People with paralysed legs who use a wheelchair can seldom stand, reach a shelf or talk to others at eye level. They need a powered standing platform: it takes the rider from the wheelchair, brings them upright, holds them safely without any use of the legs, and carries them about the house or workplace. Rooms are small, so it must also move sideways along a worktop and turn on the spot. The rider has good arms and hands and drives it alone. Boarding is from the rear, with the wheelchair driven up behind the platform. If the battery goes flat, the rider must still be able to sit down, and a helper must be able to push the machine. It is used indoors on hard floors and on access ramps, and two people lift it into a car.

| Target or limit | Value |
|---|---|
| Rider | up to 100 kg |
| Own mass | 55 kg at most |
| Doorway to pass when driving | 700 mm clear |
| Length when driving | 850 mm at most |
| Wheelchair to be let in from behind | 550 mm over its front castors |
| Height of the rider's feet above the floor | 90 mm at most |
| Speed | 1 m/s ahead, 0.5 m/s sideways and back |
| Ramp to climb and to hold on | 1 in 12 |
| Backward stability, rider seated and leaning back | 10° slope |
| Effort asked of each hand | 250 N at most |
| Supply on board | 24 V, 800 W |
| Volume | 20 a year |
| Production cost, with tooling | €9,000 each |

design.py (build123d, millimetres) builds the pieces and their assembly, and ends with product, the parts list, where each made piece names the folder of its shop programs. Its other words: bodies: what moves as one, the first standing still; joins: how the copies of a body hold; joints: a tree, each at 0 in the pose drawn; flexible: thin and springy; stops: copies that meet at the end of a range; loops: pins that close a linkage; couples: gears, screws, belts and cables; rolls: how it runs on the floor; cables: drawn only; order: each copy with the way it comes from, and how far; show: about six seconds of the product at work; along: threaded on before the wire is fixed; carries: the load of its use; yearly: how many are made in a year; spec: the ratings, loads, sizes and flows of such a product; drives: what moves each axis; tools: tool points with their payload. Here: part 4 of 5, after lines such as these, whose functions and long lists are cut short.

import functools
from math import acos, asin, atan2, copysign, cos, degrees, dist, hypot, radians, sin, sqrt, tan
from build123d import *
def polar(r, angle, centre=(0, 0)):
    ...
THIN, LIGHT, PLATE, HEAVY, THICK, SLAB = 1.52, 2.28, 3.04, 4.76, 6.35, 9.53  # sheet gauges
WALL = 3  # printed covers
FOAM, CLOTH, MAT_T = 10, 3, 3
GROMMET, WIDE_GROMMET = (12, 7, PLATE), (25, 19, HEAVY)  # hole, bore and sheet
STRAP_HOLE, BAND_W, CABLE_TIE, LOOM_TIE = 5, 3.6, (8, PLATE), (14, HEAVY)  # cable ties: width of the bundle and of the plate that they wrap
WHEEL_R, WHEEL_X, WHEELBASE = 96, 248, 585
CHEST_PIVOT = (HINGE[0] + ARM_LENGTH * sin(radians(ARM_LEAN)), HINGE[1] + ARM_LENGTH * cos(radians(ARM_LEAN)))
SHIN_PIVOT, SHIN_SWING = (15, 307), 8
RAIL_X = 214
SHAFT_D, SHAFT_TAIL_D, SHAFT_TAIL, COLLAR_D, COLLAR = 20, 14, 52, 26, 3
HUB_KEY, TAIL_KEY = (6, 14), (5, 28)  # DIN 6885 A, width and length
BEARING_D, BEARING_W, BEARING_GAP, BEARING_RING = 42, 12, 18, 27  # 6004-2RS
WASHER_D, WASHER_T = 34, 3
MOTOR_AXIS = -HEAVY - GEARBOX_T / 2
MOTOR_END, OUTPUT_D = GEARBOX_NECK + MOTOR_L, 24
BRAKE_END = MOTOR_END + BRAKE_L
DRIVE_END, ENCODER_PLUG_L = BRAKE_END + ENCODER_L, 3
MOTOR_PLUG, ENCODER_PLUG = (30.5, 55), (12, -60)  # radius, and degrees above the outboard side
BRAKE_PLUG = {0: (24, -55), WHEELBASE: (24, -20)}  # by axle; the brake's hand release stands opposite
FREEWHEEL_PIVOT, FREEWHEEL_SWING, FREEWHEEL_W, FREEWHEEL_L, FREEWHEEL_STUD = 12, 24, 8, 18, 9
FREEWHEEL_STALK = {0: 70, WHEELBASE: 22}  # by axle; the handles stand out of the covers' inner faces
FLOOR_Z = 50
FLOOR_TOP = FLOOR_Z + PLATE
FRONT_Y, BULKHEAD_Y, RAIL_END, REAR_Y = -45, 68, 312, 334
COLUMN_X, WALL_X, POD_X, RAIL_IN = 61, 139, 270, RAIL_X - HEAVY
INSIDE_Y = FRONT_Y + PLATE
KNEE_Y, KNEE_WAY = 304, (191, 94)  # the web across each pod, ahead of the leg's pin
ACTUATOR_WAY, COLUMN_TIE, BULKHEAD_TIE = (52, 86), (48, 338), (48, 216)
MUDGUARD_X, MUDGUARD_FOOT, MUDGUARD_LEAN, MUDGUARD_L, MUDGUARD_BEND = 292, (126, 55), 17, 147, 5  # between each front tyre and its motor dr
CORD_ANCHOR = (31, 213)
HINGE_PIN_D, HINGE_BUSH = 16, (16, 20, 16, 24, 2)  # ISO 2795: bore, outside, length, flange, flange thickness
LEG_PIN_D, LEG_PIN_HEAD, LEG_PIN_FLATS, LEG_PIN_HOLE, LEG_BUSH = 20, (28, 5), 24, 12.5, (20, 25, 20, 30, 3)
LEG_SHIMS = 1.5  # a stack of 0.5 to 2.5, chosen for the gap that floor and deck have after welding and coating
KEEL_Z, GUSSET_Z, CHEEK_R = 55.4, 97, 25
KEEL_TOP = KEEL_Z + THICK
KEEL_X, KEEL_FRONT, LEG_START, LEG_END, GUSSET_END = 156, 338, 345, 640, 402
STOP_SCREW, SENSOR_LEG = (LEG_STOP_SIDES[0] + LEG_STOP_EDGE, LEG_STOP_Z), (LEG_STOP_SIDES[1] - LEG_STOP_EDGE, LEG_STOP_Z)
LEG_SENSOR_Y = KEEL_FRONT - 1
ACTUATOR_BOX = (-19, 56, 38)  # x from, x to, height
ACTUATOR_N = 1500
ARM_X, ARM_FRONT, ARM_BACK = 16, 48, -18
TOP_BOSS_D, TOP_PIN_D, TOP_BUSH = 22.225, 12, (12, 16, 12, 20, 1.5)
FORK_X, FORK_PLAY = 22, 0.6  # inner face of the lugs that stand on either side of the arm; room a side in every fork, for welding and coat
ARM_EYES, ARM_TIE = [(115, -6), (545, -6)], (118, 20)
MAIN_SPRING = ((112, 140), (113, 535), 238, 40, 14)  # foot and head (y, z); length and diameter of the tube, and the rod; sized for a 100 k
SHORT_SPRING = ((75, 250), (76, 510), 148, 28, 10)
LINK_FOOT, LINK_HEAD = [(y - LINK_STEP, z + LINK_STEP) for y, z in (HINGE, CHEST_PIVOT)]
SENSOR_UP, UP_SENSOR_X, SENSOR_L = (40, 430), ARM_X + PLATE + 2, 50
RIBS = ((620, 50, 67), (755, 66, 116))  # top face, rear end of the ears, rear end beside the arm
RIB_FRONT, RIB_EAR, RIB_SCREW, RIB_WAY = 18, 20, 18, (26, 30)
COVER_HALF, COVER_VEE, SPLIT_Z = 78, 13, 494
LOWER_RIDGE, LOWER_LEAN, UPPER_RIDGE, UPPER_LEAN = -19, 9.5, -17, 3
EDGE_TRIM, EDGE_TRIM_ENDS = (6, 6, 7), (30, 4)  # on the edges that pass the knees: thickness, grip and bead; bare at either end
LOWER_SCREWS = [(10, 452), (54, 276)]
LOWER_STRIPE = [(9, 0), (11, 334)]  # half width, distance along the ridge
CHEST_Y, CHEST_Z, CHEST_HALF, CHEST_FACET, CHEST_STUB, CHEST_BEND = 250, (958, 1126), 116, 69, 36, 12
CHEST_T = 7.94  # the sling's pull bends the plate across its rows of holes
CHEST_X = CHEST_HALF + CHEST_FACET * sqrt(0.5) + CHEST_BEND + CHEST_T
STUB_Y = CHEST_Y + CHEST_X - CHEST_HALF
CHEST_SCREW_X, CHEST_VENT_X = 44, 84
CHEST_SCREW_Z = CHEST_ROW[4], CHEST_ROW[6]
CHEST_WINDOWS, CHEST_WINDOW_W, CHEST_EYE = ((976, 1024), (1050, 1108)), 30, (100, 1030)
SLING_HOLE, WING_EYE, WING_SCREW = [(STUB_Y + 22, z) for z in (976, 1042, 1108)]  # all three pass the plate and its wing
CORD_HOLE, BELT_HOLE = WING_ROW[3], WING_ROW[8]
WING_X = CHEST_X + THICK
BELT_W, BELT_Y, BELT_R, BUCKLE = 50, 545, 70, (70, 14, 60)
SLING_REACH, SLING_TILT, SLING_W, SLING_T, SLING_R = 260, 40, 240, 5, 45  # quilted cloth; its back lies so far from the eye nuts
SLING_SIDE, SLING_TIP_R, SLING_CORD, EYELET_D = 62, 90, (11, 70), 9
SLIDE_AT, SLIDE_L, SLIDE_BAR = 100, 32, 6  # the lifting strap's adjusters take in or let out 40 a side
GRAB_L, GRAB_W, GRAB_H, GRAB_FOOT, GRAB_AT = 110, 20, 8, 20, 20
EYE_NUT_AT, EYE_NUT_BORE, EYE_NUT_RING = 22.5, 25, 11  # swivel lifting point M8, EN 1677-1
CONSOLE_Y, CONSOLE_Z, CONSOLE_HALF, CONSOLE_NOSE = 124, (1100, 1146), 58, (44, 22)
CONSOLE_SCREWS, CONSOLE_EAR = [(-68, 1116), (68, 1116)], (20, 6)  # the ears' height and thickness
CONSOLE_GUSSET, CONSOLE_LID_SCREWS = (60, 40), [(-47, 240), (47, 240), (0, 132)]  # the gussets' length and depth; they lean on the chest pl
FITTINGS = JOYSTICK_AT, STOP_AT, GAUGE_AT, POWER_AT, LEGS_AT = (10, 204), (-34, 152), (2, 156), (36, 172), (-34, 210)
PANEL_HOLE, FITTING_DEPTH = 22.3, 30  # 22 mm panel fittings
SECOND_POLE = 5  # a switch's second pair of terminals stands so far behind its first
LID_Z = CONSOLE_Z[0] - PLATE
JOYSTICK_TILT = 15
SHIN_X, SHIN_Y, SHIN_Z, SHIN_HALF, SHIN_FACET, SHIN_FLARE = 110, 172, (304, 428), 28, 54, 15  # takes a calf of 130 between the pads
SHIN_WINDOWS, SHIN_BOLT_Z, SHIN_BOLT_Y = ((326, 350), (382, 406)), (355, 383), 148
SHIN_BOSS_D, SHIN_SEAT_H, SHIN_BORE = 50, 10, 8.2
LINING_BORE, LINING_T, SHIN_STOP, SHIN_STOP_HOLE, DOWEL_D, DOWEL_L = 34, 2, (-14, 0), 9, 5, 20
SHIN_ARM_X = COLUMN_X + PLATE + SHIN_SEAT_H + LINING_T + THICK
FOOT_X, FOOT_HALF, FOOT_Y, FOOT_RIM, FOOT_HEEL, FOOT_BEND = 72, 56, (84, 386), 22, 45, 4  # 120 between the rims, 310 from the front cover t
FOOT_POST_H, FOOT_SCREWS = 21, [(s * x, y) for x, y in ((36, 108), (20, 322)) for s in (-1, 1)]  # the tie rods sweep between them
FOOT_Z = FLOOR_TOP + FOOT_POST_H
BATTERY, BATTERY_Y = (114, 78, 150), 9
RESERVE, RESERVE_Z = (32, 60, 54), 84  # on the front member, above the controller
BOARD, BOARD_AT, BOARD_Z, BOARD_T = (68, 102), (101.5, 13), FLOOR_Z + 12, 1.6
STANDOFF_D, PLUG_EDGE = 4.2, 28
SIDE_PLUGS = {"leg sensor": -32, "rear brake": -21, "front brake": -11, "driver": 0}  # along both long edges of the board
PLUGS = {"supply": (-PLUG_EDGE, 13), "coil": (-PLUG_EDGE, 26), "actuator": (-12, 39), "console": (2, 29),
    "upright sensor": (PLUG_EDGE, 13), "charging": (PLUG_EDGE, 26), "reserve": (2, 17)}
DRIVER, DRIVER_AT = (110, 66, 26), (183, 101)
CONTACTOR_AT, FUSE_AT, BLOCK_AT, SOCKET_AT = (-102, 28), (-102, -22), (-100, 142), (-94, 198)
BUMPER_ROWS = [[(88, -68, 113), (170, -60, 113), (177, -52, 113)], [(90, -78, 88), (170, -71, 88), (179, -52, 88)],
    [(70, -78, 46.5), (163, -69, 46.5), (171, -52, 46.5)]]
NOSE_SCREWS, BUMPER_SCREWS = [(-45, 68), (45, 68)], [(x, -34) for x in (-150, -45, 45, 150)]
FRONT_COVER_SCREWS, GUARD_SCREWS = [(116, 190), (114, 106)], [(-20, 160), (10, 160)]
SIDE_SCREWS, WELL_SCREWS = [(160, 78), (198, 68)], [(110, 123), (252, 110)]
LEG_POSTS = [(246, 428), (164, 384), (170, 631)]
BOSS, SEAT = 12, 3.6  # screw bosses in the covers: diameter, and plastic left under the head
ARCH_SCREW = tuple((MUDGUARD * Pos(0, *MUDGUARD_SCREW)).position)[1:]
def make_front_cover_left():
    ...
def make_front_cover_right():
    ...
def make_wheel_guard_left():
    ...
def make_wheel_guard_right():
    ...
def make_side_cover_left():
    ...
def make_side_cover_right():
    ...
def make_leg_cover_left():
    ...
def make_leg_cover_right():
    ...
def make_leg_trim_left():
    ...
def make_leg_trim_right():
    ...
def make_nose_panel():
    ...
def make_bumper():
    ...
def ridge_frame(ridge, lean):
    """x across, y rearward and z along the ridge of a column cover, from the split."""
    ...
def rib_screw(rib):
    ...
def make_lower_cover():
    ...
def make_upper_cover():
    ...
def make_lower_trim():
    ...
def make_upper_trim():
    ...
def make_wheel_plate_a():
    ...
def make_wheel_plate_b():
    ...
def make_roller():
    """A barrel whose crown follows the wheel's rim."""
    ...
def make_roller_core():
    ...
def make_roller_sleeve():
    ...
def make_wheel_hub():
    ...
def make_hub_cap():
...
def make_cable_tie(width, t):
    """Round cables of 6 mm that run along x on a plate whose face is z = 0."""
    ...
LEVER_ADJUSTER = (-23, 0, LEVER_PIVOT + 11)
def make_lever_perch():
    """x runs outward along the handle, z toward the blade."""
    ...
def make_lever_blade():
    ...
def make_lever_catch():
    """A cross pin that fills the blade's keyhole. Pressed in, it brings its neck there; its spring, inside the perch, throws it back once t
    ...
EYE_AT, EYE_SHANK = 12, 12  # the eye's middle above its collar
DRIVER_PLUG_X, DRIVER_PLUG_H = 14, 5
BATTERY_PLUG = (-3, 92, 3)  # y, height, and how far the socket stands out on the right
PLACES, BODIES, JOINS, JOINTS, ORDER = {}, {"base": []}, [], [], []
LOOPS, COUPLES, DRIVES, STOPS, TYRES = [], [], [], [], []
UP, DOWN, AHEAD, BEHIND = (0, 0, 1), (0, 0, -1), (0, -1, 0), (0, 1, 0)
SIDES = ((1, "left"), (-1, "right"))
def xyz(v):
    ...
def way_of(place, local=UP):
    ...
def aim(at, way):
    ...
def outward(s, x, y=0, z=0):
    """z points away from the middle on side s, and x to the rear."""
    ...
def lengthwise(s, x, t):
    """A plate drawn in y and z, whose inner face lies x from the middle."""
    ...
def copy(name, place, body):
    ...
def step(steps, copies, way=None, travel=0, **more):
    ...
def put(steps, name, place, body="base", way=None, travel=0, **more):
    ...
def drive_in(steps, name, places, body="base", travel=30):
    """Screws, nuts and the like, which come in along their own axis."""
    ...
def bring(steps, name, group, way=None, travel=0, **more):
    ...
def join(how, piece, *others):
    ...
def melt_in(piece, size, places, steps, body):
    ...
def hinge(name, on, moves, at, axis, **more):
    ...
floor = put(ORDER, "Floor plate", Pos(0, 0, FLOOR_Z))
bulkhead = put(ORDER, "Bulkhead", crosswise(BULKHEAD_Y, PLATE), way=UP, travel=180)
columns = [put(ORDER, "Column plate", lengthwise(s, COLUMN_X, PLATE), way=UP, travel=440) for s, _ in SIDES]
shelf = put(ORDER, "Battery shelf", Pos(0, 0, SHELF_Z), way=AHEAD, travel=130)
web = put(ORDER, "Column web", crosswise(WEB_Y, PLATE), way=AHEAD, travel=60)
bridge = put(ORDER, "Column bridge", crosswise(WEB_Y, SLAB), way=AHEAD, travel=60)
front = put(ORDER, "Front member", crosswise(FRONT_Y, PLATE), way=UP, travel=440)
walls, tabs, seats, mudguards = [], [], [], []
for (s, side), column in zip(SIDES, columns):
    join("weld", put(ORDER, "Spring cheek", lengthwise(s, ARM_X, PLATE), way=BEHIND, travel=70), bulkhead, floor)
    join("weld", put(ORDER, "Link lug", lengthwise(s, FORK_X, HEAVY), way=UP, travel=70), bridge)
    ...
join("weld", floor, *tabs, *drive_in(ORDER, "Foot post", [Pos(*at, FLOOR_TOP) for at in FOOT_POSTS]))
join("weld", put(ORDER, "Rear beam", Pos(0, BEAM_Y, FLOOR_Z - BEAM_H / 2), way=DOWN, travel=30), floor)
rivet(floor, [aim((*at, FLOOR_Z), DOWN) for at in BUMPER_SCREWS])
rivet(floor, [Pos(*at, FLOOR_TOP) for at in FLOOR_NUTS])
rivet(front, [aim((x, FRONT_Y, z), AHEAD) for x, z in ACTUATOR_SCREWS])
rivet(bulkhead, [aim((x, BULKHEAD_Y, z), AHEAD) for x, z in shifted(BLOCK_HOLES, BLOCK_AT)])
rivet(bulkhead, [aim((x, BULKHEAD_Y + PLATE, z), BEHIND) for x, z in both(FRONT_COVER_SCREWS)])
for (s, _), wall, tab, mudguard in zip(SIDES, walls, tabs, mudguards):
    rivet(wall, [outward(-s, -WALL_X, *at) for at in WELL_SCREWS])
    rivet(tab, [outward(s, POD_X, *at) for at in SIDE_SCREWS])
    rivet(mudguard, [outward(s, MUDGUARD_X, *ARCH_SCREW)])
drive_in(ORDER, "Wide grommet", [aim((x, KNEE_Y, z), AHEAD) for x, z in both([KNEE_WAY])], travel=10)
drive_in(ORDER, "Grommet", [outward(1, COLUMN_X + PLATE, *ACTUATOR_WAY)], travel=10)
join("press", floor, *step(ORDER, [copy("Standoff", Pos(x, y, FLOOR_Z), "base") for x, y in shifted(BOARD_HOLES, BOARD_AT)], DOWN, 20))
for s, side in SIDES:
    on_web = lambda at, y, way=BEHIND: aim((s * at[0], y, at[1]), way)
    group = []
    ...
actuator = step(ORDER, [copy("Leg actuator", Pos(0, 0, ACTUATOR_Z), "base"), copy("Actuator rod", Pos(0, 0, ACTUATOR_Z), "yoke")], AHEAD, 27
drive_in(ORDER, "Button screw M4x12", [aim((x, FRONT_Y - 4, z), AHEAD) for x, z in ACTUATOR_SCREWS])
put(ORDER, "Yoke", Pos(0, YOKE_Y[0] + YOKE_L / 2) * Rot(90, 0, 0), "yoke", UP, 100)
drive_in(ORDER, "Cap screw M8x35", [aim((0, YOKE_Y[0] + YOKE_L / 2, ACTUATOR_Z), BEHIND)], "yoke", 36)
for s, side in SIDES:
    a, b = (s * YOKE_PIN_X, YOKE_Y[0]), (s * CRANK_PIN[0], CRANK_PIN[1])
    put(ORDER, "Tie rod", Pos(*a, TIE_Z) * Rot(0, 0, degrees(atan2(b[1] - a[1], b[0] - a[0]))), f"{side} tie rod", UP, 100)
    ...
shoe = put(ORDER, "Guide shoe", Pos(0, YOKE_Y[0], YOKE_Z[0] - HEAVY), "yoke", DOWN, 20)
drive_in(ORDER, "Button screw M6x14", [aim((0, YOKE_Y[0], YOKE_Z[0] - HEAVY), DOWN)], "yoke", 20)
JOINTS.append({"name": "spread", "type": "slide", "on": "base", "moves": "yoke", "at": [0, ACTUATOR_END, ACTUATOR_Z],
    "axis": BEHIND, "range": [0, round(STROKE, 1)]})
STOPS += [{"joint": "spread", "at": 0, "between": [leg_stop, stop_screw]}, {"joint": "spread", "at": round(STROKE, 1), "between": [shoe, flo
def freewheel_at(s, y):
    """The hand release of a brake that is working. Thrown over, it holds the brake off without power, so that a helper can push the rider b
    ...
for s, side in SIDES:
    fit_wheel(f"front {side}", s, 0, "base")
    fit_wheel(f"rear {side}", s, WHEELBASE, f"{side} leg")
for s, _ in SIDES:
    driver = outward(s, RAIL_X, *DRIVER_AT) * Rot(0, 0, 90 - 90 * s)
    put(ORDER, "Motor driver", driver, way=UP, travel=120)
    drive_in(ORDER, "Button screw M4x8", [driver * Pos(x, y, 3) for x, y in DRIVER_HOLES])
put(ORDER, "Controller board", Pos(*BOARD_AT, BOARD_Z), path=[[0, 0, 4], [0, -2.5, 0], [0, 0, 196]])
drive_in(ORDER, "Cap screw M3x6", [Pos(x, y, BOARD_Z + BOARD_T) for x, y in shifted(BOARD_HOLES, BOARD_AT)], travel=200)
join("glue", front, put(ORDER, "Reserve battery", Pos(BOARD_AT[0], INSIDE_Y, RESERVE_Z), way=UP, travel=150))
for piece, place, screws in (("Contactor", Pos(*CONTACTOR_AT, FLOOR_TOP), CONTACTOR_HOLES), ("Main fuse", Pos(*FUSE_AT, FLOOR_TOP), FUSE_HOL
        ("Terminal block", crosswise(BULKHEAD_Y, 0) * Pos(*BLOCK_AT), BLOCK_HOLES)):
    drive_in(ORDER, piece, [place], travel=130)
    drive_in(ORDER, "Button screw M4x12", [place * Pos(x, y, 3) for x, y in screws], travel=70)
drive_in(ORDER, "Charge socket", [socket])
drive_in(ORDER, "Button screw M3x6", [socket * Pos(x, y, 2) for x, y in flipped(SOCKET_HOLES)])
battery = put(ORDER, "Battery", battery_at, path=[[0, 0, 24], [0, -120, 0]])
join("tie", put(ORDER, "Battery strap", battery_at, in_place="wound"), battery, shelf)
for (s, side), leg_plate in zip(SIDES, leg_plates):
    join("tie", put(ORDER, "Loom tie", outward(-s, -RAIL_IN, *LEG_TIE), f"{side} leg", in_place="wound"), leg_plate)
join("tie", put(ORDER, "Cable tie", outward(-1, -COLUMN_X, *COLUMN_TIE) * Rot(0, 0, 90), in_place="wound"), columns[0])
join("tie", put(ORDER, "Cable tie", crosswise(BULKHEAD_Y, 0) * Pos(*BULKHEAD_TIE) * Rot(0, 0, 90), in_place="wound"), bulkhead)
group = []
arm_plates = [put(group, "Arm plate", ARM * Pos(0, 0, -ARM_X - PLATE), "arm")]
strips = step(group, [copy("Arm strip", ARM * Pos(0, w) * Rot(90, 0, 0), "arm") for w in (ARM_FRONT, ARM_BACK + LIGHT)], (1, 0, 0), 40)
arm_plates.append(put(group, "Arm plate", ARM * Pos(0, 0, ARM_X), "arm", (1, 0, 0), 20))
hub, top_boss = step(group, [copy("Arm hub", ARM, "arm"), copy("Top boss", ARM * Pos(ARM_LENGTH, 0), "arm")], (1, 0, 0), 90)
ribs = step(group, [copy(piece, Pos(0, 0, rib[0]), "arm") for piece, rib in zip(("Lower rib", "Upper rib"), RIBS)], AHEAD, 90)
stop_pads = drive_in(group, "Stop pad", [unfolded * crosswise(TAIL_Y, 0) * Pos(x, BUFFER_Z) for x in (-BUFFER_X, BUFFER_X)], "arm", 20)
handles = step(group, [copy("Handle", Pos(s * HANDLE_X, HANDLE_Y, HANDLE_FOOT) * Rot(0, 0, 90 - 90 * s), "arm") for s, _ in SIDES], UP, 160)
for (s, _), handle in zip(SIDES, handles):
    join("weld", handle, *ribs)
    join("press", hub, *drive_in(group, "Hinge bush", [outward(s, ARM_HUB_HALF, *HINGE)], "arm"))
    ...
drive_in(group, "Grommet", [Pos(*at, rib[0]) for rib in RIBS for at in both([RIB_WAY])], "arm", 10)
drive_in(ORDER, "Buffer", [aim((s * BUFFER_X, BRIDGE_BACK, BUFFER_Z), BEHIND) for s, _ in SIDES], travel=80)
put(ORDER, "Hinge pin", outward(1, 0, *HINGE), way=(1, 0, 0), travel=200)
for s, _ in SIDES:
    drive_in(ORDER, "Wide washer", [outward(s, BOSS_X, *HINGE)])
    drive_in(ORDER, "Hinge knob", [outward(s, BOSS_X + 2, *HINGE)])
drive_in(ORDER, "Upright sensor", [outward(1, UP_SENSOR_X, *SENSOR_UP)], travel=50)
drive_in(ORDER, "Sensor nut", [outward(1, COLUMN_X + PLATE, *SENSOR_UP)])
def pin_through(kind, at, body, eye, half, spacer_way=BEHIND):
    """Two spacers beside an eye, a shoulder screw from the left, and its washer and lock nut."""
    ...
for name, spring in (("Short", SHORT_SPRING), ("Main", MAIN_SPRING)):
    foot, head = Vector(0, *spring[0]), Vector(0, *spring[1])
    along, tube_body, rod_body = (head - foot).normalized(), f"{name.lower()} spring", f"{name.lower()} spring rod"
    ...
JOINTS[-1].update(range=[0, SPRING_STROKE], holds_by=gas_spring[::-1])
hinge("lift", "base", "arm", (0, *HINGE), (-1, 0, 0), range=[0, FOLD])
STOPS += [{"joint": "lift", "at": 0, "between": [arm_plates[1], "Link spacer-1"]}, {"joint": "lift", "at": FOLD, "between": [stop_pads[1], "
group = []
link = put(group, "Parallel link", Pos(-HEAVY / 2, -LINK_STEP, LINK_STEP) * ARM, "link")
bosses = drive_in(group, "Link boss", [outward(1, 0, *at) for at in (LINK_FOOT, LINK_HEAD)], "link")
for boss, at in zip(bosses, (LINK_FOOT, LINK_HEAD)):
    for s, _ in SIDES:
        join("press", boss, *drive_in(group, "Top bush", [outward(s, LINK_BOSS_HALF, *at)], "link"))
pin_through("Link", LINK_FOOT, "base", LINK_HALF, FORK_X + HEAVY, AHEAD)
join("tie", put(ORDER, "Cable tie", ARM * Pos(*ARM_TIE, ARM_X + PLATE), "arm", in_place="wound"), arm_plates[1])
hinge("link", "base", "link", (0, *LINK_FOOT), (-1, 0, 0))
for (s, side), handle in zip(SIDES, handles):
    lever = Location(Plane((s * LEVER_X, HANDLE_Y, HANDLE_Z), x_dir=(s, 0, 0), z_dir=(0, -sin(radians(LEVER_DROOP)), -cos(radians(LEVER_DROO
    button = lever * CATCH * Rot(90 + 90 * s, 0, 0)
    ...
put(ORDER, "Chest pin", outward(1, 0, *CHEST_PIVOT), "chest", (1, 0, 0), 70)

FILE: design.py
for s, side in SIDES:
    put(ORDER, f"Chest bracket {side}", lengthwise(s, FORK_X, HEAVY), "chest", (s, 0, 0), 30)
    put(ORDER, "Chest clip", Location(Plane((s * (CLIP_X + 0.05), *CHEST_PIVOT), x_dir=UP, z_dir=(s, 0, 0))), "chest", DOWN, 25)
pin_through("Link", LINK_HEAD, "chest", LINK_HALF, FORK_X + HEAVY, UP)
hinge("chest pitch", "arm", "chest", (0, *CHEST_PIVOT), (1, 0, 0))
chest_plate = put(ORDER, "Chest plate", Pos(0, CHEST_Y), "chest", BEHIND, 40)
for piece, y, way, travel in (("Washer M6", CHEST_T, BEHIND, 24), ("Button screw M6x25", CHEST_T + 1.6, BEHIND, 29), ("Lock nut M6", -HEAVY, AHEAD, 12)):
    drive_in(ORDER, piece, [aim((s * CHEST_SCREW_X, CHEST_Y + y, z), way) for s, _ in SIDES for z in CHEST_SCREW_Z], "chest", travel)
for s, _ in SIDES:
    drive_in(ORDER, "Chest knob", [outward(s, CHEST_PIN_HALF, *CHEST_PIVOT)], "chest")

group = []
console = put(group, "Console", Location(), "chest")
melt_in(console, 3, [aim((x, y, CONSOLE_Z[0]), DOWN) for x, y in CONSOLE_LID_SCREWS], group, "chest")
stick_at = Pos(*JOYSTICK_AT, CONSOLE_Z[1])
joystick = step(group, [copy("Joystick base", stick_at, "chest"), copy("Joystick", stick_at, "joystick")], UP, 40)
for piece, at in (("Stop button", STOP_AT), ("Battery gauge", GAUGE_AT), ("Power button", POWER_AT), ("Leg switch", LEGS_AT)):
    drive_in(group, piece, [Pos(*at, CONSOLE_Z[1])], "chest", 40)
drive_in(group, "Panel nut", [aim((*at, CONSOLE_Z[1] - WALL), DOWN) for at in FITTINGS], "chest", 50)
lid = []
put(lid, "Console lid", Pos(0, 0, LID_Z), "chest")
drive_in(lid, "Cable gland", [aim((*CONSOLE_GLAND, LID_Z), DOWN)], "chest")
drive_in(lid, "Gland nut", [Pos(*CONSOLE_GLAND, CONSOLE_Z[0])], "chest")
bring(group, "console lid", lid, DOWN, 20)
drive_in(group, "Button screw M3x6", [aim((x, y, LID_Z), DOWN) for x, y in CONSOLE_LID_SCREWS], "chest")
bring(ORDER, "control unit", group, UP, 70)
drive_in(ORDER, "Console screw", [aim((x, CHEST_Y - CONSOLE_EAR[1], z), AHEAD) for x, z in CONSOLE_SCREWS], "chest")
JOINTS.append({"name": "joystick", "type": "ball", "on": "chest", "moves": "joystick", "at": xyz(stick_at.position),
    "axis": UP, "range": [-JOYSTICK_TILT, JOYSTICK_TILT], "holds_by": "hand"})

eyes = [Location(Plane((x, CHEST_Y, z), x_dir=UP, z_dir=AHEAD)) for x, z in both([CHEST_EYE])]
drive_in(ORDER, "Eye bolt", eyes, "chest")
drive_in(ORDER, "Thin nut M5", [eye * Rot(180, 0, 0) * Pos(0, 0, CHEST_T) for eye in eyes], "chest")
wings, eye_rings = [], []
for s, _ in SIDES:
    wings.append(put(ORDER, "Chest wing", lengthwise(s, CHEST_X, THICK), "chest", (s, 0, 0), 20))
    drive_in(ORDER, "Button screw M5x20", [outward(-s, CHEST_T - CHEST_X, *WING_SCREW)], "chest")
    for piece, x in (("Washer M5", 0), ("Dome nut", 1)):
        drive_in(ORDER, piece, [outward(s, WING_X + x, *WING_SCREW)], "chest")
    drive_in(ORDER, "Eye bolt", [outward(s, WING_X, *at) * Rot(0, 0, angle * s) for at, angle in ((WING_EYE, 60), (CORD_HOLE, 55))], "chest")
    drive_in(ORDER, "Nut M5", [outward(-s, -CHEST_X, *CORD_HOLE)], "chest")
    swivel = outward(s, WING_X, *SLING_HOLE) * Rot(0, 0, -s * SLING_TILT)
    eye_rings.append(step(ORDER, [copy(piece, swivel, "chest") for piece in ("Eye nut", "Eye ring")], (s, 0, 0), 30)[1])
    drive_in(ORDER, "Button screw M8x25", [outward(-s, CHEST_T - CHEST_X, *SLING_HOLE)], "chest")
    join("glue", wings[-1], put(ORDER, "Wing pad", lengthwise(s, CHEST_X - FOAM, FOAM), "chest", (-s, 0, 0), 20))
join("glue", chest_plate, put(ORDER, "Chest pad", Pos(0, CHEST_Y + CHEST_T), "chest", BEHIND, 220))
belt_at = Pos(0, BELT_Y, BELT_HOLE[1]) * Rot(90, 0, 0)
step(ORDER, [copy("Buckle", belt_at, "chest")] + [copy("Torso belt", belt_at * Rot(0, 0, 90 - 90 * s), "chest") for s, _ in SIDES], BEHIND, 40)
for s, _ in SIDES:
    drive_in(ORDER, "Button screw M5x20", [outward(-s, -CHEST_X, *BELT_HOLE)], "chest")
    for piece, x in (("Washer M5", CLOTH), ("Lock nut M5", CLOTH + 1)):
        drive_in(ORDER, piece, [outward(s, WING_X + x, *BELT_HOLE)], "chest")
group = []
hook_places = [SLING_PLACE * Location(Plane((s * (WING_X + EYE_NUT_AT) - SLING_T / 2, 0, SLING_REACH), x_dir=DOWN, z_dir=(1, 0, 0))) for s, _ in SIDES]
hooks = step(group, [copy(piece, at, "chest") for piece in ("Snap hook", "Hook keeper") for at in hook_places])
slides = step(group, [copy("Strap slide", at * Pos(SLIDE_AT, 0), "chest") for at in hook_places], way_of(SLING_PLACE, DOWN), 30)
strap = put(group, "Lifting strap", SLING_PLACE, "chest", in_place="threaded")
sling = put(group, "Hip sling", SLING_PLACE, "chest", way_of(SLING_PLACE, BEHIND), SLING_W)
join("tie", strap, *hooks[:2], *slides)
join("sew", sling, strap, put(group, "Sling binding", SLING_PLACE, "chest", in_place="wound"))
for (s, _), hook, eye_ring in zip(SIDES, hooks, eye_rings):
    face = SLING_PLACE * outward(s, SLING_X, 0, SLING_BEND)
    join("sew", sling, *drive_in(group, "Sling handle", [face * Pos(0, s * GRAB_AT)], "chest"))
    join("crimp", sling, *drive_in(group, "Eyelet", [face * Pos(y, s * SLING_CORD[0]) for _, y in SLING_CORDS], "chest"))
    join("linked", hook, eye_ring)
bring(ORDER, "sewn sling", group, path=[way_of(SLING_PLACE, move) for move in ((0, 0, 11), (0, -22, 0), (0, 0, -120))])

# ---------------------------------------------------------------- covers
for name, ridge, drop, body in (("Lower", ridge_frame(LOWER_RIDGE, LOWER_LEAN), -LOWER_STRIPE[-1][1] - 2, "base"),
        ("Upper", ridge_frame(UPPER_RIDGE, UPPER_LEAN), 2, "arm")):
    group = []
    join("glue", put(group, f"{name} cover", ridge, body), put(group, f"{name} trim", ridge * Pos(0, 0, drop), body, AHEAD, 10))
    bring(ORDER, f"{name.lower()} column cover", group, path=[[0, 0, 16], [0, -150, 0]] if body == "arm" else [[0, -150, 0]])
for s, side in SIDES:
    drive_in(ORDER, "Button screw M4x8", [outward(s, COVER_HALF, *at) for at in LOWER_SCREWS])
    drive_in(ORDER, "Button screw M4x10", [outward(s, COVER_HALF, *rib_screw(rib)) for rib in RIBS], "arm")
    edge = Location(Plane(COVER_EDGE[0] + (s * (COVER_HALF - THIN / 2), 0, 0), x_dir=(1, 0, 0), z_dir=COVER_EDGE[1] - COVER_EDGE[0]))
    join("glue", "Upper cover-1", put(ORDER, "Edge trim", edge * Pos(0, 0, EDGE_TRIM_ENDS[0]), "arm", way_of(edge, BEHIND), 12))
    group, body = [], f"{side} leg"
    leg_cover = put(group, f"Leg cover {side}", Location(), body)
    join("glue", leg_cover, put(group, f"Leg trim {side}", Location(), body, (s, 1, 0), 40))
    melt_in(leg_cover, 4, [aim((s * x, y, KEEL_TOP), DOWN) for x, y in LEG_POSTS], group, body)
    bring(ORDER, f"{side} leg fairing", group, UP, 180)
    drive_in(ORDER, "Button screw M4x12", [aim((s * x, y, KEEL_Z), DOWN) for x, y in LEG_POSTS], body)
    group = []
    join("glue", put(group, f"Side cover {side}", Location()), put(group, f"Wheel guard {side}", Location(), way=AHEAD, travel=130))
    bring(ORDER, f"{side} side fairing", group, UP, 200)
    step(ORDER, [copy("Button screw M4x8", outward(-s, SEAT - RAIL_IN, *at), "base") for at in GUARD_SCREWS], path=[[-36 * s, 0, 0], [0, -110, 0]])
    drive_in(ORDER, "Button screw M4x12", [outward(s, POD_X + SEAT, *at) for at in SIDE_SCREWS] + [outward(s, MUDGUARD_X + SEAT, *ARCH_SCREW)])
    drive_in(ORDER, "Button screw M4x12", [outward(-s, SEAT - WALL_X, *at) for at in WELL_SCREWS])
    put(ORDER, f"Front cover {side}", Location(), way=UP, travel=170)
    drive_in(ORDER, "Button screw M4x12", [aim((s * x, BULKHEAD_Y + PLATE + SEAT, z), BEHIND) for x, z in FRONT_COVER_SCREWS])
group, nose_back = [], BUMPER_ROWS[1][0][1]
nose = put(group, "Nose panel", Location())
melt_in(nose, 4, [aim((x, nose_back, z), BEHIND) for x, z in NOSE_SCREWS], group, "base")
put(group, "Bumper", Location(), way=BEHIND, travel=30)
drive_in(group, "Button screw M4x10", [aim((x, nose_back + SEAT, z), BEHIND) for x, z in NOSE_SCREWS])
bring(ORDER, "nose", group, AHEAD, 70)
drive_in(ORDER, "Button screw M4x12", [aim((x, y, FLOOR_Z - SEAT), DOWN) for x, y in BUMPER_SCREWS])

# ---------------------------------------------------------------- foot plates and shin supports
for s, side in SIDES:
    feet = [Pos(s * FOOT_X + x, y) for x, y in FOOT_SCREWS]
    foot_plate = put(ORDER, "Foot plate", Pos(s * FOOT_X, 0, FOOT_Z), path=[[0, 0, 1], [0, 560, 0]])
    step(ORDER, [copy("Button screw M5x10", at * Pos(0, 0, FOOT_Z + PLATE), "base") for at in feet], path=[[0, 0, 40], [0, 60, 30], [0, 500, 0]])
    join("glue", foot_plate, put(ORDER, "Foot mat", Pos(s * FOOT_X, 0, FOOT_Z + PLATE), way=UP, travel=80))
    for end, y in (("Front", 0), ("Rear", WHEELBASE)):
        drive_in(ORDER, f"{end} freewheel handle", [freewheel_at(s, y) * Pos(0, 0, FREEWHEEL_L)], f"{end.lower()} {side} freewheel", FREEWHEEL_STALK[y] + 5)

# The lever squeezes each lining with 8 kN, so that it holds 76 N m; a shin's push of 400 N asks 24.
for (s, side), seat in zip(SIDES, seats):
    arm_at, body, group, middle, inward = outward(s, SHIN_ARM_X, *SHIN_PIVOT), f"{side} shin", [], sum(SHIN_BOLT_Z) / 2, (-s, 0, 0)
    shin_arm = put(group, "Shin arm", lengthwise(s, SHIN_ARM_X, THICK), body)
    boss = put(group, "Shin boss", arm_at * Pos(0, 0, -THICK), body, inward, 20)
    dowel = drive_in(group, "Stop dowel", [arm_at * Pos(*SHIN_STOP, THICK - DOWEL_L - 0.3)], body)[0]
    friction_ring = put(group, "Friction lining", arm_at * Pos(0, 0, -THICK - LINING_T), body, inward, 20)
    for how, piece in (("weld", shin_arm), ("press", dowel), ("glue", friction_ring)):
        join(how, boss, piece)
    drive_in(group, "Shin bracket", [outward(s, SHIN_ARM_X + THICK, 0, middle)], body)
    drive_in(group, "Button screw M5x20", [outward(s, SHIN_ARM_X + THICK + HEAVY, *at) for at in SHIN_BOLTS], body)
    drive_in(group, "Lock nut M5", [outward(-s, -SHIN_ARM_X, *at) for at in SHIN_BOLTS], body)
    shin_shell = put(group, "Shin shell", Pos(s * SHIN_X, SHIN_Y), body, BEHIND, 20)
    drive_in(group, "Button screw M5x16", [aim((s * SHIN_X, SHIN_Y + HEAVY, z), BEHIND) for z in SHIN_BOLT_Z], body)
    for piece, y in (("Washer M5", HEAVY), ("Dome nut", HEAVY + 1)):
        drive_in(group, piece, [aim((s * SHIN_X, SHIN_Y - y, z), AHEAD) for z in SHIN_BOLT_Z], body)
    join("glue", shin_shell, put(group, "Shin pad", Pos(s * SHIN_X, SHIN_Y + HEAVY), body, UP, 150))
    bring(ORDER, f"{side} shin support", group, (s, 0, 0), 30)
    drive_in(ORDER, "End washer", [outward(s, SHIN_ARM_X + THICK, *SHIN_PIVOT)])
    drive_in(ORDER, "Clamp lever", [outward(s, SHIN_ARM_X + THICK + WASHER_T, *SHIN_PIVOT) * Rot(0, 0, -15 * s)])
    hinge(body, "base", body, (s * SHIN_ARM_X, *SHIN_PIVOT), (1, 0, 0), range=[-SHIN_SWING, SHIN_SWING], holds_by=[seat, friction_ring])
    STOPS += [{"joint": body, "at": at, "between": [dowel, seat]} for at in (-SHIN_SWING, SHIN_SWING)]


# ================================================================ cables
# Rails. BAT: 7S lithium-ion pack, 25.2 V, 50 A main fuse, 10 mm2; the charge socket goes to the pack's own fused charging port.
#   DRIVE: BAT through the contactor and the distribution block to both motor drivers, 6 mm2 each way, 36 A peak a driver.
#   CONTROL: BAT through the 5 A branch fuse and the power button. STOP: CONTROL through the stop button's first contact; it feeds the contactor's
#   coil (0.13 A), the four brakes (0.25 A each) and the actuator's bridge (1.75 A), so that the button drops all drives and sets all brakes.
#   The button's second contact clears the watchdog, which drops contactor and brakes as well.
#   5 V, 1 A: step-down converter on the controller, for its processor, the watchdog and the joystick.
#   RESERVE: 7S lithium-ion pack, 25.2 V, 0.8 Ah, charged by the controller, whose changeover switch puts it in BAT's place ahead of the power button
#   when BAT falls below 18 V. The controller then works only the legs and the rear brakes, and leaves the contactor open and the front brakes set.
# Each wheel: motor (three phases, 8 A rated, 18 A peak) and encoder to the driver of its side; brake to a switched output of the controller.
# Controller: serial line to each driver; leg actuator on its bridge; two leg sensors and the upright sensor on open-collector inputs;
#   the charger's plug grounds the socket's third pole, which blocks driving; one twelve-core cable (3 x 0.5 and 9 x 0.14 mm2) to the control unit
#   for joystick, leg switch, buttons and gauge. Each kind of lead has a plug of its own.
# A broken joystick core reads 0 V, outside the stick's 0.5 to 4.5. The watchdog holds the contactor only while the processor pulses it, and the
#   brakes off only until 1 s after the stick's own off-centre contact, or the leg switch's second pole, has opened.
# The controller allows 1 m/s ahead, 0.5 sideways and back, and a creep of 0.1 with open legs or a lowered arm;
#   it refuses to drive if a trial torque shows a brake released by hand.
CABLES, BEND_RADIUS = [], 3.1  # in diameters
RED, BLACK, GREY, TAN = "red rubber", "black rubber", "grey rubber", "#b8944a fabric"


def lead(d, finish, *route):
    """A cable in straight runs with rounded corners; a name in the route is the body that carries the corners after it."""
    body, corners = "base", []
    for item in route:
        if isinstance(item, str):
            body = item
        else:
            corners.append((body, Vector(item)))
    ways = [(b - a).normalized() for (_, a), (_, b) in zip(corners, corners[1:])]
    through = [(*corners[0], ways[0])]
    for (body, at), come, go in zip(corners[1:], ways, ways[1:]):
        run = max(BEND_RADIUS * d * tan(radians(come.get_angle(go)) / 2), 1)
        through += [(body, at - come * run, come), (body, at + go * run, go)]
    through.append((*corners[-1], ways[-1]))
    CABLES.append({"d": d, "finish": finish, "through": [[body, [round(c, 2) for c in at], xyz(way)] for body, at, way in through]})


def from_board(at, height):
    """Up from a plug on the controller."""
    x, y = BOARD_AT[0] + at[0], BOARD_AT[1] + at[1]
    return (x, y, BOARD_Z + BOARD_T), (x, y, height)


def to_driver(s, plug, height):
    """Down into a socket of the driver on side s."""
    x, y = s * (RAIL_X + DRIVER_PLUG_X), DRIVER_AT[0] + plug
    return (x, y, height), (x, y, DRIVER_AT[1] + DRIVER[1] / 2 + DRIVER_PLUG_H)


def at_plug(s, plug, y):
    x, z = polar(*plug, (RAIL_X + MOTOR_AXIS, WHEEL_R))
    return s * x, y, z


# ---------------------------------------------------------------- supply, in the right bay of the nose
PACK_X, FUSE_TOP, CONTACTOR_TOP, BLOCK_FRONT = -BATTERY[0] / 2 - BATTERY_PLUG[2], FLOOR_TOP + 24, FLOOR_TOP + 58, BULKHEAD_Y - 24
BLOCK_IN, BLOCK_OUT, SOCKET_BACK, CHANNEL_Y, POWER_Y = BLOCK_AT[0] + 18, BLOCK_AT[0] - 18, BULKHEAD_Y + PLATE - 24, 62, 55
lead(6, RED, (PACK_X, -3, 185), (-90, -3, 185), (-90, FUSE_AT[1], 130), (-90, FUSE_AT[1], FUSE_TOP))
lead(6, RED, (-114, FUSE_AT[1], FUSE_TOP), (-114, FUSE_AT[1], 134), (-114, 20, 134), (-114, 20, CONTACTOR_TOP))
lead(6, RED, (-90, 20, CONTACTOR_TOP), (-90, 20, 136), (-90, BLOCK_FRONT, 136))
lead(6, BLACK, (PACK_X, 7, 193), (-108, 7, 193), (-108, 7, 149), (-108, BLOCK_FRONT, 149))
lead(4, BLACK, (SOCKET_AT[0], SOCKET_BACK, SOCKET_AT[1]), (SOCKET_AT[0], 16, 204), (PACK_X, 16, 204))
EDGE_X = BOARD_AT[0] - PLUG_EDGE
lead(3, RED, *from_board((-PLUG_EDGE, PLUGS["supply"][1] + 2), 121), (EDGE_X, CHANNEL_Y, 121), (-70, CHANNEL_Y, 121),
    (-70, FUSE_AT[1], 70), (FUSE_AT[0] + 20, FUSE_AT[1], 70))
lead(3, BLACK, *from_board((-PLUG_EDGE, PLUGS["supply"][1] - 2), 133), (EDGE_X, POWER_Y, 133), (BLOCK_IN, POWER_Y, 133))
lead(3, GREY, *from_board(PLUGS["coil"], 114), (EDGE_X, CHANNEL_Y, 114), (-68, CHANNEL_Y, 114),
    (CONTACTOR_AT[0], CHANNEL_Y, 100), (CONTACTOR_AT[0], CONTACTOR_AT[1] + 21, 100))
lead(4, BLACK, *from_board(PLUGS["actuator"], ACTUATOR_WAY[1]), (ACTUATOR_BOX[1] - 3, *ACTUATOR_WAY))
lead(3, GREY, *from_board(PLUGS["reserve"], 104), (BOARD_AT[0] + PLUGS["reserve"][0], INSIDE_Y + RESERVE[1], 104))
lead(3, GREY, *from_board(PLUGS["charging"], 186), (110, 57, 186), (-72, 57, 186), (-72, 30, 186), (-91, 30, 192), (-91, SOCKET_BACK, 192))

# ---------------------------------------------------------------- side pods and legs; the right side is reached behind the battery
for s, side in SIDES:
    web_x = s * KNEE_WAY[0]

    def past_pivot(d, z, tied_z, leaves):
        """Through the web's grommet, by the inner side of the pin, and through the tie on the leg. Opening draws 20 from the loop in the pod."""
        x = s * (RAIL_IN - d / 2 - 0.1)
        return (web_x, KNEE_Y + 10, z), f"{side} leg", (x, LEG_START - 8, tied_z), (x, leaves, tied_z)

    def to_pod(plug, lane, height):
        start = from_board((s * PLUG_EDGE, SIDE_PLUGS[plug]), height)
        return (*start, (lane, start[1][1], height)) if s > 0 else (*start, (EDGE_X, CHANNEL_Y, height), (-lane, CHANNEL_Y, height))

    for finish, plug, z in ((RED, -39, 142), (BLACK, -32, 150)):
        lead(4.5, finish, (BLOCK_IN if s > 0 else BLOCK_OUT, POWER_Y, z), (s * 197, POWER_Y, z),
            (s * 197, DRIVER_AT[0] + plug, z + 14), *to_driver(s, plug, z + 14))
    lead(4, GREY, *to_pod("driver", 175, 163), (s * 175, DRIVER_AT[0], 163), *to_driver(s, 0, 163))
    x, z = s * SENSOR_LEG[0], SENSOR_LEG[1]
    lead(3, BLACK, *to_pod("leg sensor", 168, 180), (s * 168, 150, 180), (s * 168, 235, 150), (s * 168, 235, z), (x, 262, z),
        (x, LEG_SENSOR_Y - SENSOR_L, z))
    lead(6, BLACK, at_plug(s, MOTOR_PLUG, MOTOR_END), at_plug(s, MOTOR_PLUG, 132), (s * 183, DRIVER_AT[0] - 21, 160), *to_driver(s, -21, 160))
    x, _, z = at_plug(s, ENCODER_PLUG, 0)
    lead(4, GREY, (x, DRIVE_END + ENCODER_PLUG_L, z), (x, 177, z), (x, DRIVER_AT[0] - 10, 153), *to_driver(s, -10, 153))
    lead(4, GREY, *to_driver(s, 10, 153)[::-1], (web_x, DRIVER_AT[0] + 10, 153), (web_x, DRIVER_AT[0] + 10, 92),
         *past_pivot(4, 92, 86.7, 369), (x, 386.5, z), (x, WHEELBASE - DRIVE_END - ENCODER_PLUG_L, z))
    lead(6, BLACK, *to_driver(s, 21, 160)[::-1], (web_x, DRIVER_AT[0] + 21, 160), (web_x, DRIVER_AT[0] + 21, 98),
         *past_pivot(6, 98, 91.8, 378), at_plug(s, MOTOR_PLUG, 404), at_plug(s, MOTOR_PLUG, WHEELBASE - MOTOR_END))
    x, _, z = at_plug(s, BRAKE_PLUG[0], 0)
    lead(3, BLACK, *to_pod("front brake", 160, 169), (s * 160, 168, 169), (s * 160, 168, z), (x, 168, z), (x, BRAKE_END, z))
    x, _, z = at_plug(s, BRAKE_PLUG[WHEELBASE], 0)
    lead(3, BLACK, *to_pod("rear brake", 152, 174), (s * 152, 186, 174), (s * 152, 186, 87.5), (web_x, 215, 87.5),
        *past_pivot(3, 87.5, 83, 372), (x, 391, z), (x, WHEELBASE - BRAKE_END, z))

# ---------------------------------------------------------------- column, arm and control unit
lead(3, BLACK, *from_board(PLUGS["upright sensor"], 205), (69.8, 44.5, 236), (69.8, SENSOR_UP[0], SENSOR_UP[1] - 4))
GLAND_TOP, FITTING_END = LID_Z + 8, CONSOLE_Z[1] - FITTING_DEPTH
lead(6, BLACK, *from_board(PLUGS["console"], 194), *[(BULKHEAD_TIE[0], BULKHEAD_Y - 3.1, z) for z in (194, 240)],
     *[(COLUMN_X - 3.1, COLUMN_TIE[0], COLUMN_TIE[1] + k) for k in (-16, 16)], (46, 54, 410), (46, 68, 460),
     "arm", (42, *off_arm(55, 8)), *[(ARM_X + PLATE + 3.1, *off_arm(ARM_TIE[0] + k, ARM_TIE[1])) for k in (-16, 8)],
     (24, *off_arm(148, 13)), (9, *off_arm(192, 13)),
     *[(9, *off_arm(s, w)) for s, w in ((228, 44), (274, -22), (322, 52), (370, -22), (418, 52),
         (466, -16), (510, 22), (550, 4))],  # a wave of slack for the chest support's pivot and height setting
     "chest", (4, 238, 1008), (*CONSOLE_GLAND, 1055), (*CONSOLE_GLAND, GLAND_TOP))
lead(2.5, GREY, "chest", (*CONSOLE_GLAND, GLAND_TOP), (*CONSOLE_GLAND, FITTING_END + 8), (*polar(9, 110, JOYSTICK_AT), FITTING_END + 8))
for (x, y), angle in ((LEGS_AT, 160), (STOP_AT, 225), (GAUGE_AT, 290), (POWER_AT, 355)):
    for k, finish in ((-1, RED), (1, BLACK)):
        start, end, z = polar(2.4, angle + 16 * k, CONSOLE_GLAND), (x + 3 * k, y), (GLAND_TOP + FITTING_END) / 2
        lead(1.5, finish, "chest", (*start, GLAND_TOP), (*start, z), (*end, z), (*end, FITTING_END))
# The leg switch's second pole joins ENABLE to GND, and the stop button's second contact joins 5 V to RUN
for (x, y), angle in ((LEGS_AT, 100), (STOP_AT, 45)):
    for k in (-1, 1):
        start, end, z = polar(2.4, angle + 14 * k, CONSOLE_GLAND), (x + 3 * k, y + SECOND_POLE), GLAND_TOP + 3.5
        lead(1, GREY, "chest", (*start, GLAND_TOP), (*start, z), (*end, z), (*end, FITTING_END))

# ---------------------------------------------------------------- sheathed release wires of the gas springs, and the cords of the hip sling
# The lifting strap carries the rider. All four cords are shock cord: rising stretches the tan ones by 30 mm, so that they draw the sling's upper edge
# in against the hips, and the dark ones keep its lower edge down.
for (s, side), lever, name, spring, low in zip(SIDES, PLACES["Lever perch"], ("Main", "Short"), (MAIN_SPRING, SHORT_SPRING), (60, 30)):
    head = PLACES[f"{name} spring rod"][0] * Pos(*release_at(spring))
    way = s * RIB_WAY[0], RIB_WAY[1]
    lead(5, BLACK, "arm", (lever * Pos(*LEVER_ADJUSTER)).position, (lever * Pos(*LEVER_ADJUSTER) * Pos(-22, 0, 0)).position,
        (s * 56, 10, 900), (*way, 790), (*way, 590), (s * 58, 58, 520),
         f"{name.lower()} spring rod", (head * Pos(s * 40, -6, 10)).position, (head * Pos(s * 38, 0, -low)).position,
         (head * Pos(0, 0, -low)).position, head.position)
    eye_x, sling, shell_wing = s * (WING_X + EYE_AT), SLING_PLACE * blank_sling().panels[1][2], Pos(SHIN_X, SHIN_Y) * blank_shin_shell().panels[4][2]
    mirrored = lambda place: (s * place.position.X, place.position.Y, place.position.Z)
    top, bottom = [mirrored(sling * Pos(*at, 0)) for at in SLING_CORDS]
    lead(4, TAN, (s * CORD_ANCHOR[0], BULKHEAD_Y + PLATE, CORD_ANCHOR[1]), (s * CORD_ANCHOR[0], 84, CORD_ANCHOR[1] + 4), (s * 42, 80, 400),
         "arm", (s * 42, *off_arm(66, -10)), *[(s * (ARM_X + PLATE + EYE_AT), *off_arm(at + ahead, w)) for (at, w), ahead in zip(ARM_EYES, (-12, 12))],
         "chest", (s * (CHEST_EYE[0] - 10), CHEST_Y - EYE_AT, CHEST_EYE[1] - 2), (s * (CHEST_HALF + 4), CHEST_Y - EYE_AT, CHEST_EYE[1] + 2),
         (eye_x, STUB_Y + 2, WING_EYE[1] + 8),
         (eye_x, *polar(14, -30, WING_EYE)), (eye_x, *polar(14, 145, CORD_HOLE)), (eye_x, *polar(14, -35, CORD_HOLE)),
         (top[0] + 16 * s, *top[1:]), top)
    knot = mirrored(shell_wing * Pos(-SHIN_CORD[0], SHIN_CORD[1], 0))
    lead(5, "black fabric", "chest", bottom, (bottom[0] + 20 * s, bottom[1] - 2, bottom[2] - 6),
        f"{side} shin", (knot[0] + 20 * s, knot[1] + 2, knot[2] + 6), knot)

# ================================================================ materials and finishes
BLACK_STEEL, ZINC_STEEL = ("structural steel S355", "black paint"), ("mild steel S235", "zinc steel")  # bent plates are S355MC
PIN_STEEL, SHAFT_STEEL = ("alloy steel 42CrMo4", "zinc steel"), ("steel C45", "blackened steel")
STAINLESS, BRONZE = ("stainless steel 303", "stainless steel"), ("phosphor bronze", "bronze")
BLACK_ALUMINIUM, WHITE_ALUMINIUM, ORANGE_ALUMINIUM = [("aluminium 5052-H32", colour) for colour in ("black paint", "#f4f4f1 paint", "#ea7410 paint")]
TURNED_ALUMINIUM, BARE_ALUMINIUM = ("aluminium 6061-T6", "#26272a paint"), ("aluminium 6061-T6", "aluminium")
WHITE_PRINT, ORANGE_PRINT, BLACK_PRINT = [("PA12", colour) for colour in ("#f4f4f1 paint", "#ea7410 paint", "#26282b paint")]
TREAD, ACETAL, MAT, LAMINATE = ("TPU", "#1f7a56 plastic"), ("acetal (POM)", "black plastic"), ("rubber NR", "black rubber"), ("FR4", "green plastic")
NYLON, PADDING, SLING_CLOTH = ("PA6", "black plastic"), ("foam", "#ea7410 foam"), ("fabric", "#e2701f fabric")


def made(stuff, *names):
    return {name: {"folder": name.lower().replace(" ", "_").replace("-", "_"), "material": stuff[0], "finish": stuff[1]} for name in names}


def bought(what, material, finish, grams, *threads):
    return {"bought": what, "material": material, "finish": finish, "grams": grams, **({"threads": list(threads)} if threads else {})}


def thread(male, d, pitch, start, end):
    """start and end are points, or heights on the piece's own axis."""
    start, end = [list(p) if isinstance(p, tuple) else [0, 0, p] for p in (start, end)]
    return {"male": male, "d": d, "pitch": pitch, "from": start, "to": end}


def everywhere(name, piece):
    return [place * piece for place in PLACES[name]]


# The four brakes hold 310 N, a slope of 11 degrees; falling in at speed they slow machine and rider at 0.2 g, where a wheel lifts at 0.33 g.
GEARMOTOR = "right-angle hypoid gearbox 25:1 with brushless motor 24 V 150 W, power-off brake 0.3 N m 24 V 6 W with latching hand release, and 512-line encoder"
ACTUATOR = f"self-locking lead screw linear actuator 24 V 42 W, {ACTUATOR_N} N at 6 mm/s, 75 stroke, with adjustable end switches"
# Moments about the lift hinge in N m, folded by          0    10    20    30    40    50 degrees:
#   780 N in the sling, with arm and chest support      144   225   299   364   418   459
#   both springs, on their own curves                   129   190   264   337   383   430
# The springs carry 85 to 94 % of a 100 kg rider, and what they leave is more than friction takes. With both levers pulled the rider so sinks by
# weight alone, and rises by pressing the grips down and away with 140 to 210 N a hand; drawing them in folds the arm.
# Both springs are filled to suit a lighter rider, with the arm folded.
# Sitting down charges them, and the arm stays locked down until the next boarding. Either spring alone holds it, the short one with up to 4.9 kN.
# The main spring's nozzle holds the chest support to 0.15 m/s. An arm that was raised empty is ridden down by a helper in the sling, with 770 N.
GAS_VALVES = "with filling valve and valve brake with cable release head"
MAIN_GAS = ("self-locking gas spring 14/40, 2250 N rising to 3200 N, less 1050 N of counter spring fading over the first 40, "
    f"85 stroke, oil-damped to 20 mm/s, {GAS_VALVES}")
SHORT_GAS = f"self-locking gas spring 10/28, 1150 N rising to 1800 N, 50 stroke, rigid to 7 kN in pull, {GAS_VALVES}"
LEVER = "brake lever with self-engaging safety catch and clamp for a 22.2 bar"
STICK = "three-axis Hall joystick 5 V, outputs 0.5 to 4.5 V, with off-centre contact, M22 bush"
SWIVEL = "swivel lifting eye nut M8, EN 1677-1, forged alloy steel, working load 300 kg in any direction, safety factor 4"
HOOK = "flat steel snap hook with spring keeper for 38 mm webbing, 250 kg"
BELT = "padded wheelchair positioning belt, 50 mm webbing, with side-release buckle and eyelets"
PANEL_THREAD = thread(True, 22, 1, 0, -14)

if __name__ == "__main__":
    assembly = Compound(children=[
        *everywhere("Floor plate", make_floor_plate()),  # Floor plate
        *everywhere("Bulkhead", make_bulkhead()),  # Bulkhead
        *everywhere("Column plate", make_column_plate()),  # Column plate
        *everywhere("Battery shelf", make_battery_shelf()),  # Battery shelf
        *everywhere("Column web", make_column_web()),  # Column web
        *everywhere("Column bridge", make_column_bridge()),  # Column bridge
        *everywhere("Front member", make_front_member()),  # Front member
        *everywhere("Spring cheek", make_spring_cheek()),  # Spring cheek
        *everywhere("Link lug", make_link_lug()),  # Link lug
        *everywhere("Hinge boss", make_hinge_boss()),  # Hinge boss
        *everywhere("Inner wall", make_inner_wall()),  # Inner wall
        *everywhere("Side rail", make_side_rail()),  # Side rail
        *everywhere("Pivot web", make_pivot_web()),  # Pivot web
        *everywhere("Pivot deck", make_pivot_deck()),  # Pivot deck
        *everywhere("Cover tab", make_cover_tab()),  # Cover tab
        *everywhere("Leg stop", make_leg_stop()),  # Leg stop
        *everywhere("Mudguard left", make_mudguard_left()),  # Mudguard left
        *everywhere("Mudguard right", make_mudguard_right()),  # Mudguard right
        *everywhere("Rear beam", make_rear_beam()),  # Rear beam
        *everywhere("Leg keel", make_leg_keel()),  # Leg keel
        *everywhere("Leg tube", make_leg_tube()),  # Leg tube
        *everywhere("Leg plate", make_leg_plate()),  # Leg plate
        *everywhere("Leg gusset", make_leg_gusset()),  # Leg gusset
        *everywhere("Anti-tip bracket", make_anti_tip_bracket()),  # Anti-tip bracket
        *everywhere("Anti-tip roller", make_anti_tip_roller()),  # Anti-tip roller
        *everywhere("Anti-tip bush", make_anti_tip_bush()),  # Anti-tip bush

        *everywhere("Leg pin", make_leg_pin()),  # Leg pin
        *everywhere("Tie rod", make_tie_rod()),  # Tie rod
        *everywhere("Yoke", make_yoke()),  # Yoke
        *everywhere("Link bush", make_link_bush()),  # Link bush
        *everywhere("Guide shoe", make_guide_shoe()),  # Guide shoe
        *everywhere("Bearing housing", make_bearing_housing()),  # Bearing housing
        *everywhere("Bearing spacer", make_bearing_spacer()),  # Bearing spacer
        *everywhere("Bearing sleeve", make_bearing_sleeve()),  # Bearing sleeve
        *everywhere("Wheel shaft", make_wheel_shaft()),  # Wheel shaft
        *everywhere("Hub spacer", make_hub_spacer()),  # Hub spacer
        *everywhere("Wheel hub", make_wheel_hub()),  # Wheel hub
        *everywhere("Wheel plate A", make_wheel_plate_a()),  # Wheel plate A
        *everywhere("Wheel plate B", make_wheel_plate_b()),  # Wheel plate B
        *everywhere("Roller", make_roller()),  # Roller
        *everywhere("Roller core", make_roller_core()),  # Roller core
        *everywhere("Roller sleeve", make_roller_sleeve()),  # Roller sleeve
        *everywhere("End washer", make_end_washer()),  # End washer
        *everywhere("Hub cap", make_hub_cap()),  # Hub cap
        *everywhere("Controller board", make_controller_board()),  # Controller board
        *everywhere("Arm plate", make_arm_plate()),  # Arm plate
        *everywhere("Arm strip", make_arm_strip()),  # Arm strip
        *everywhere("Stop pad", make_stop_pad()),  # Stop pad
        *everywhere("Arm hub", make_arm_hub()),  # Arm hub
        *everywhere("Top boss", make_top_boss()),  # Top boss
        *everywhere("Lower rib", make_lower_rib()),  # Lower rib
        *everywhere("Upper rib", make_upper_rib()),  # Upper rib
        *everywhere("Handle", make_handle()),  # Handle
        *everywhere("Hinge pin", make_hinge_pin()),  # Hinge pin
        *everywhere("Spring spacer", make_spring_spacer()),  # Spring spacer
        *everywhere("Spring pin", make_shoulder_screw("Spring")),  # Spring pin
        *everywhere("Parallel link", make_parallel_link()),  # Parallel link
        *everywhere("Link boss", make_link_boss()),  # Link boss
        *everywhere("Link spacer", make_link_spacer()),  # Link spacer
        *everywhere("Link pin", make_shoulder_screw("Link")),  # Link pin
        *everywhere("Chest pin", make_chest_pin()),  # Chest pin
        *everywhere("Chest bracket left", make_chest_bracket_left()),  # Chest bracket left
        *everywhere("Chest bracket right", make_chest_bracket_right()),  # Chest bracket right
        *everywhere("Chest plate", make_chest_plate()),  # Chest plate
        *everywhere("Console", make_console()),  # Console
        *everywhere("Console lid", make_console_lid()),  # Console lid
        *everywhere("Chest wing", make_chest_wing()),  # Chest wing
        *everywhere("Wing pad", make_wing_pad()),  # Wing pad
        *everywhere("Chest pad", make_chest_pad()),  # Chest pad
        *everywhere("Hip sling", make_hip_sling()),  # Hip sling
        *everywhere("Lower cover", make_lower_cover()),  # Lower cover
        *everywhere("Lower trim", make_lower_trim()),  # Lower trim
        *everywhere("Upper cover", make_upper_cover()),  # Upper cover
        *everywhere("Upper trim", make_upper_trim()),  # Upper trim
        *everywhere("Cover post", make_cover_post()),  # Cover post
        *everywhere("Wheel guard left", make_wheel_guard_left()),  # Wheel guard left
        *everywhere("Wheel guard right", make_wheel_guard_right()),  # Wheel guard right
        *everywhere("Side cover left", make_side_cover_left()),  # Side cover left
        *everywhere("Side cover right", make_side_cover_right()),  # Side cover right
        *everywhere("Front cover left", make_front_cover_left()),  # Front cover left
        *everywhere("Front cover right", make_front_cover_right()),  # Front cover right
        *everywhere("Leg cover left", make_leg_cover_left()),  # Leg cover left
        *everywhere("Leg cover right", make_leg_cover_right()),  # Leg cover right
        *everywhere("Leg trim left", make_leg_trim_left()),  # Leg trim left
        *everywhere("Leg trim right", make_leg_trim_right()),  # Leg trim right
        *everywhere("Nose panel", make_nose_panel()),  # Nose panel
        *everywhere("Bumper", make_bumper()),  # Bumper
        *everywhere("Foot post", make_foot_post()),  # Foot post
        *everywhere("Foot plate", make_foot_plate()),  # Foot plate
        *everywhere("Foot mat", make_foot_mat()),  # Foot mat
        *everywhere("Shin seat", make_shin_seat()),  # Shin seat
        *everywhere("Shin boss", make_shin_boss()),  # Shin boss
        *everywhere("Shin arm", make_shin_arm()),  # Shin arm
        *everywhere("Shin bracket", make_shin_bracket()),  # Shin bracket
        *everywhere("Shin shell", make_shin_shell()),  # Shin shell
        *everywhere("Shin pad", make_shin_pad()),  # Shin pad
        *everywhere("Roller bolt", make_screw("ISO4762", 5, 70)),  # Roller bolt
        *everywhere("Axle screw", make_screw("ISO7380", 8, 16)),  # Axle screw
        *everywhere("Rivet nut", make_rivet_nut()),  # Rivet nut
        *everywhere("Lock nut M6", make_nut(6, 10, 5.2, 7)),  # Lock nut M6
        *everywhere("Lock nut M5", make_nut(5, 8, 4.7, 6.2)),  # Lock nut M5
        *everywhere("Lock nut M12", make_nut(12, 18, 10.8, 14.4)),  # Lock nut M12
        *everywhere("Nut M5", make_nut(5, 8, 4.7)),  # Nut M5
        *everywhere("Thin nut M5", make_nut(5, 8, 2.5)),  # Thin nut M5
        *everywhere("Nut M8", make_nut(8, 13, 6.8)),  # Nut M8
        *everywhere("Stop screw", make_stop_screw()),  # Stop screw
        *everywhere("Leg shims", make_ring(28, LEG_PIN_D, 0, LEG_SHIMS)),  # Leg shims
        *everywhere("Sensor nut", make_nut(8, 13, 4)),  # Sensor nut
        *everywhere("Gland nut", make_nut(12, 15, 4)),  # Gland nut
        *everywhere("Panel nut", make_nut(22, 25, 4)),  # Panel nut
        *everywhere("Dome nut", make_dome_nut()),  # Dome nut
        *everywhere("Lock nut M8", make_nut(8, 13, 6.8, 9.2)),  # Lock nut M8
        *everywhere("Lock nut M10", make_nut(10, 16, 8.4, 11.4)),  # Lock nut M10
        *everywhere("Washer M8", make_ring(*WASHERS[8])),  # Washer M8
        *everywhere("Washer M10", make_ring(*WASHERS[10])),  # Washer M10
        *everywhere("Washer M12", make_ring(24, 13, 0, 2.5)),  # Washer M12
        *everywhere("Washer M5", make_ring(10, 5.3, 0, 1)),  # Washer M5
        *everywhere("Washer M6", make_ring(12, 6.4, 0, 1.6)),  # Washer M6
        *everywhere("Friction lining", make_ring(SHIN_BOSS_D, LINING_BORE, 0, LINING_T)),  # Friction lining
        *everywhere("Wide washer", make_ring(24, 8.4, 0, 2)),  # Wide washer
        *everywhere("Standoff", make_ring(STANDOFF_D, 3, 0, BOARD_Z - FLOOR_Z)),  # Standoff
        *everywhere("Insert M3", make_ring(4, 3, -5, 0)),  # Insert M3
        *everywhere("Insert M4", make_ring(5, 4, -8, 0)),  # Insert M4
        *everywhere("Chest clip", make_clip(*CHEST_CLIP)),  # Chest clip
        *everywhere("Stop dowel", make_dowel()),  # Stop dowel
        *everywhere("Hub key", make_key(HUB_KEY)),  # Hub key
        *everywhere("Drive key", make_key(TAIL_KEY)),  # Drive key
        *everywhere("Bearing inner ring", make_ring(BEARING_RING, SHAFT_D, 0, BEARING_W)),  # Bearing inner ring
        *everywhere("Bearing outer ring", make_ring(BEARING_D, BEARING_RING + 0.4, 0, BEARING_W)),  # Bearing outer ring
        *everywhere("Leg bush", make_bush(*LEG_BUSH)),  # Leg bush
        *everywhere("Hinge bush", make_bush(*HINGE_BUSH)),  # Hinge bush
        *everywhere("Top bush", make_bush(*TOP_BUSH)),  # Top bush
        *everywhere("Gearbox", make_gearbox()),  # Gearbox
        *everywhere("Gearbox output", make_gearbox_output()),  # Gearbox output
        *everywhere("Motor", make_motor()),  # Motor
        *everywhere("Motor rotor", make_motor_rotor()),  # Motor rotor
        *everywhere("Brake", make_brake()),  # Brake
        *everywhere("Brake release", make_brake_release()),  # Brake release
        *everywhere("Front freewheel handle", make_freewheel_handle(FREEWHEEL_STALK[0])),  # Front freewheel handle
        *everywhere("Rear freewheel handle", make_freewheel_handle(FREEWHEEL_STALK[WHEELBASE])),  # Rear freewheel handle
        *everywhere("Encoder", make_encoder()),  # Encoder
        *everywhere("Leg actuator", make_actuator()),  # Leg actuator
        *everywhere("Actuator rod", make_actuator_rod()),  # Actuator rod
        *everywhere("Main spring", make_spring_tube(MAIN_SPRING)),  # Main spring
        *everywhere("Main spring rod", make_spring_rod(MAIN_SPRING)),  # Main spring rod
        *everywhere("Short spring", make_spring_tube(SHORT_SPRING)),  # Short spring
        *everywhere("Short spring rod", make_spring_rod(SHORT_SPRING)),  # Short spring rod
        *everywhere("Buffer", make_buffer()),  # Buffer
        *everywhere("Hinge knob", make_ball_knob(25, 8, STUD)),  # Hinge knob
        *everywhere("Chest knob", make_ball_knob(20, 5, KNOB_STUD + 1)),  # Chest knob
        *everywhere("Grip", make_grip()),  # Grip
        *everywhere("Grommet", make_grommet(*GROMMET)),  # Grommet
        *everywhere("Wide grommet", make_grommet(*WIDE_GROMMET)),  # Wide grommet
        *everywhere("Cable tie", make_cable_tie(*CABLE_TIE)),  # Cable tie
        *everywhere("Loom tie", make_cable_tie(*LOOM_TIE)),  # Loom tie
        *everywhere("Lever perch", make_lever_perch()),  # Lever perch
        *everywhere("Lever blade", make_lever_blade()),  # Lever blade
        *everywhere("Lever catch", make_lever_catch()),  # Lever catch
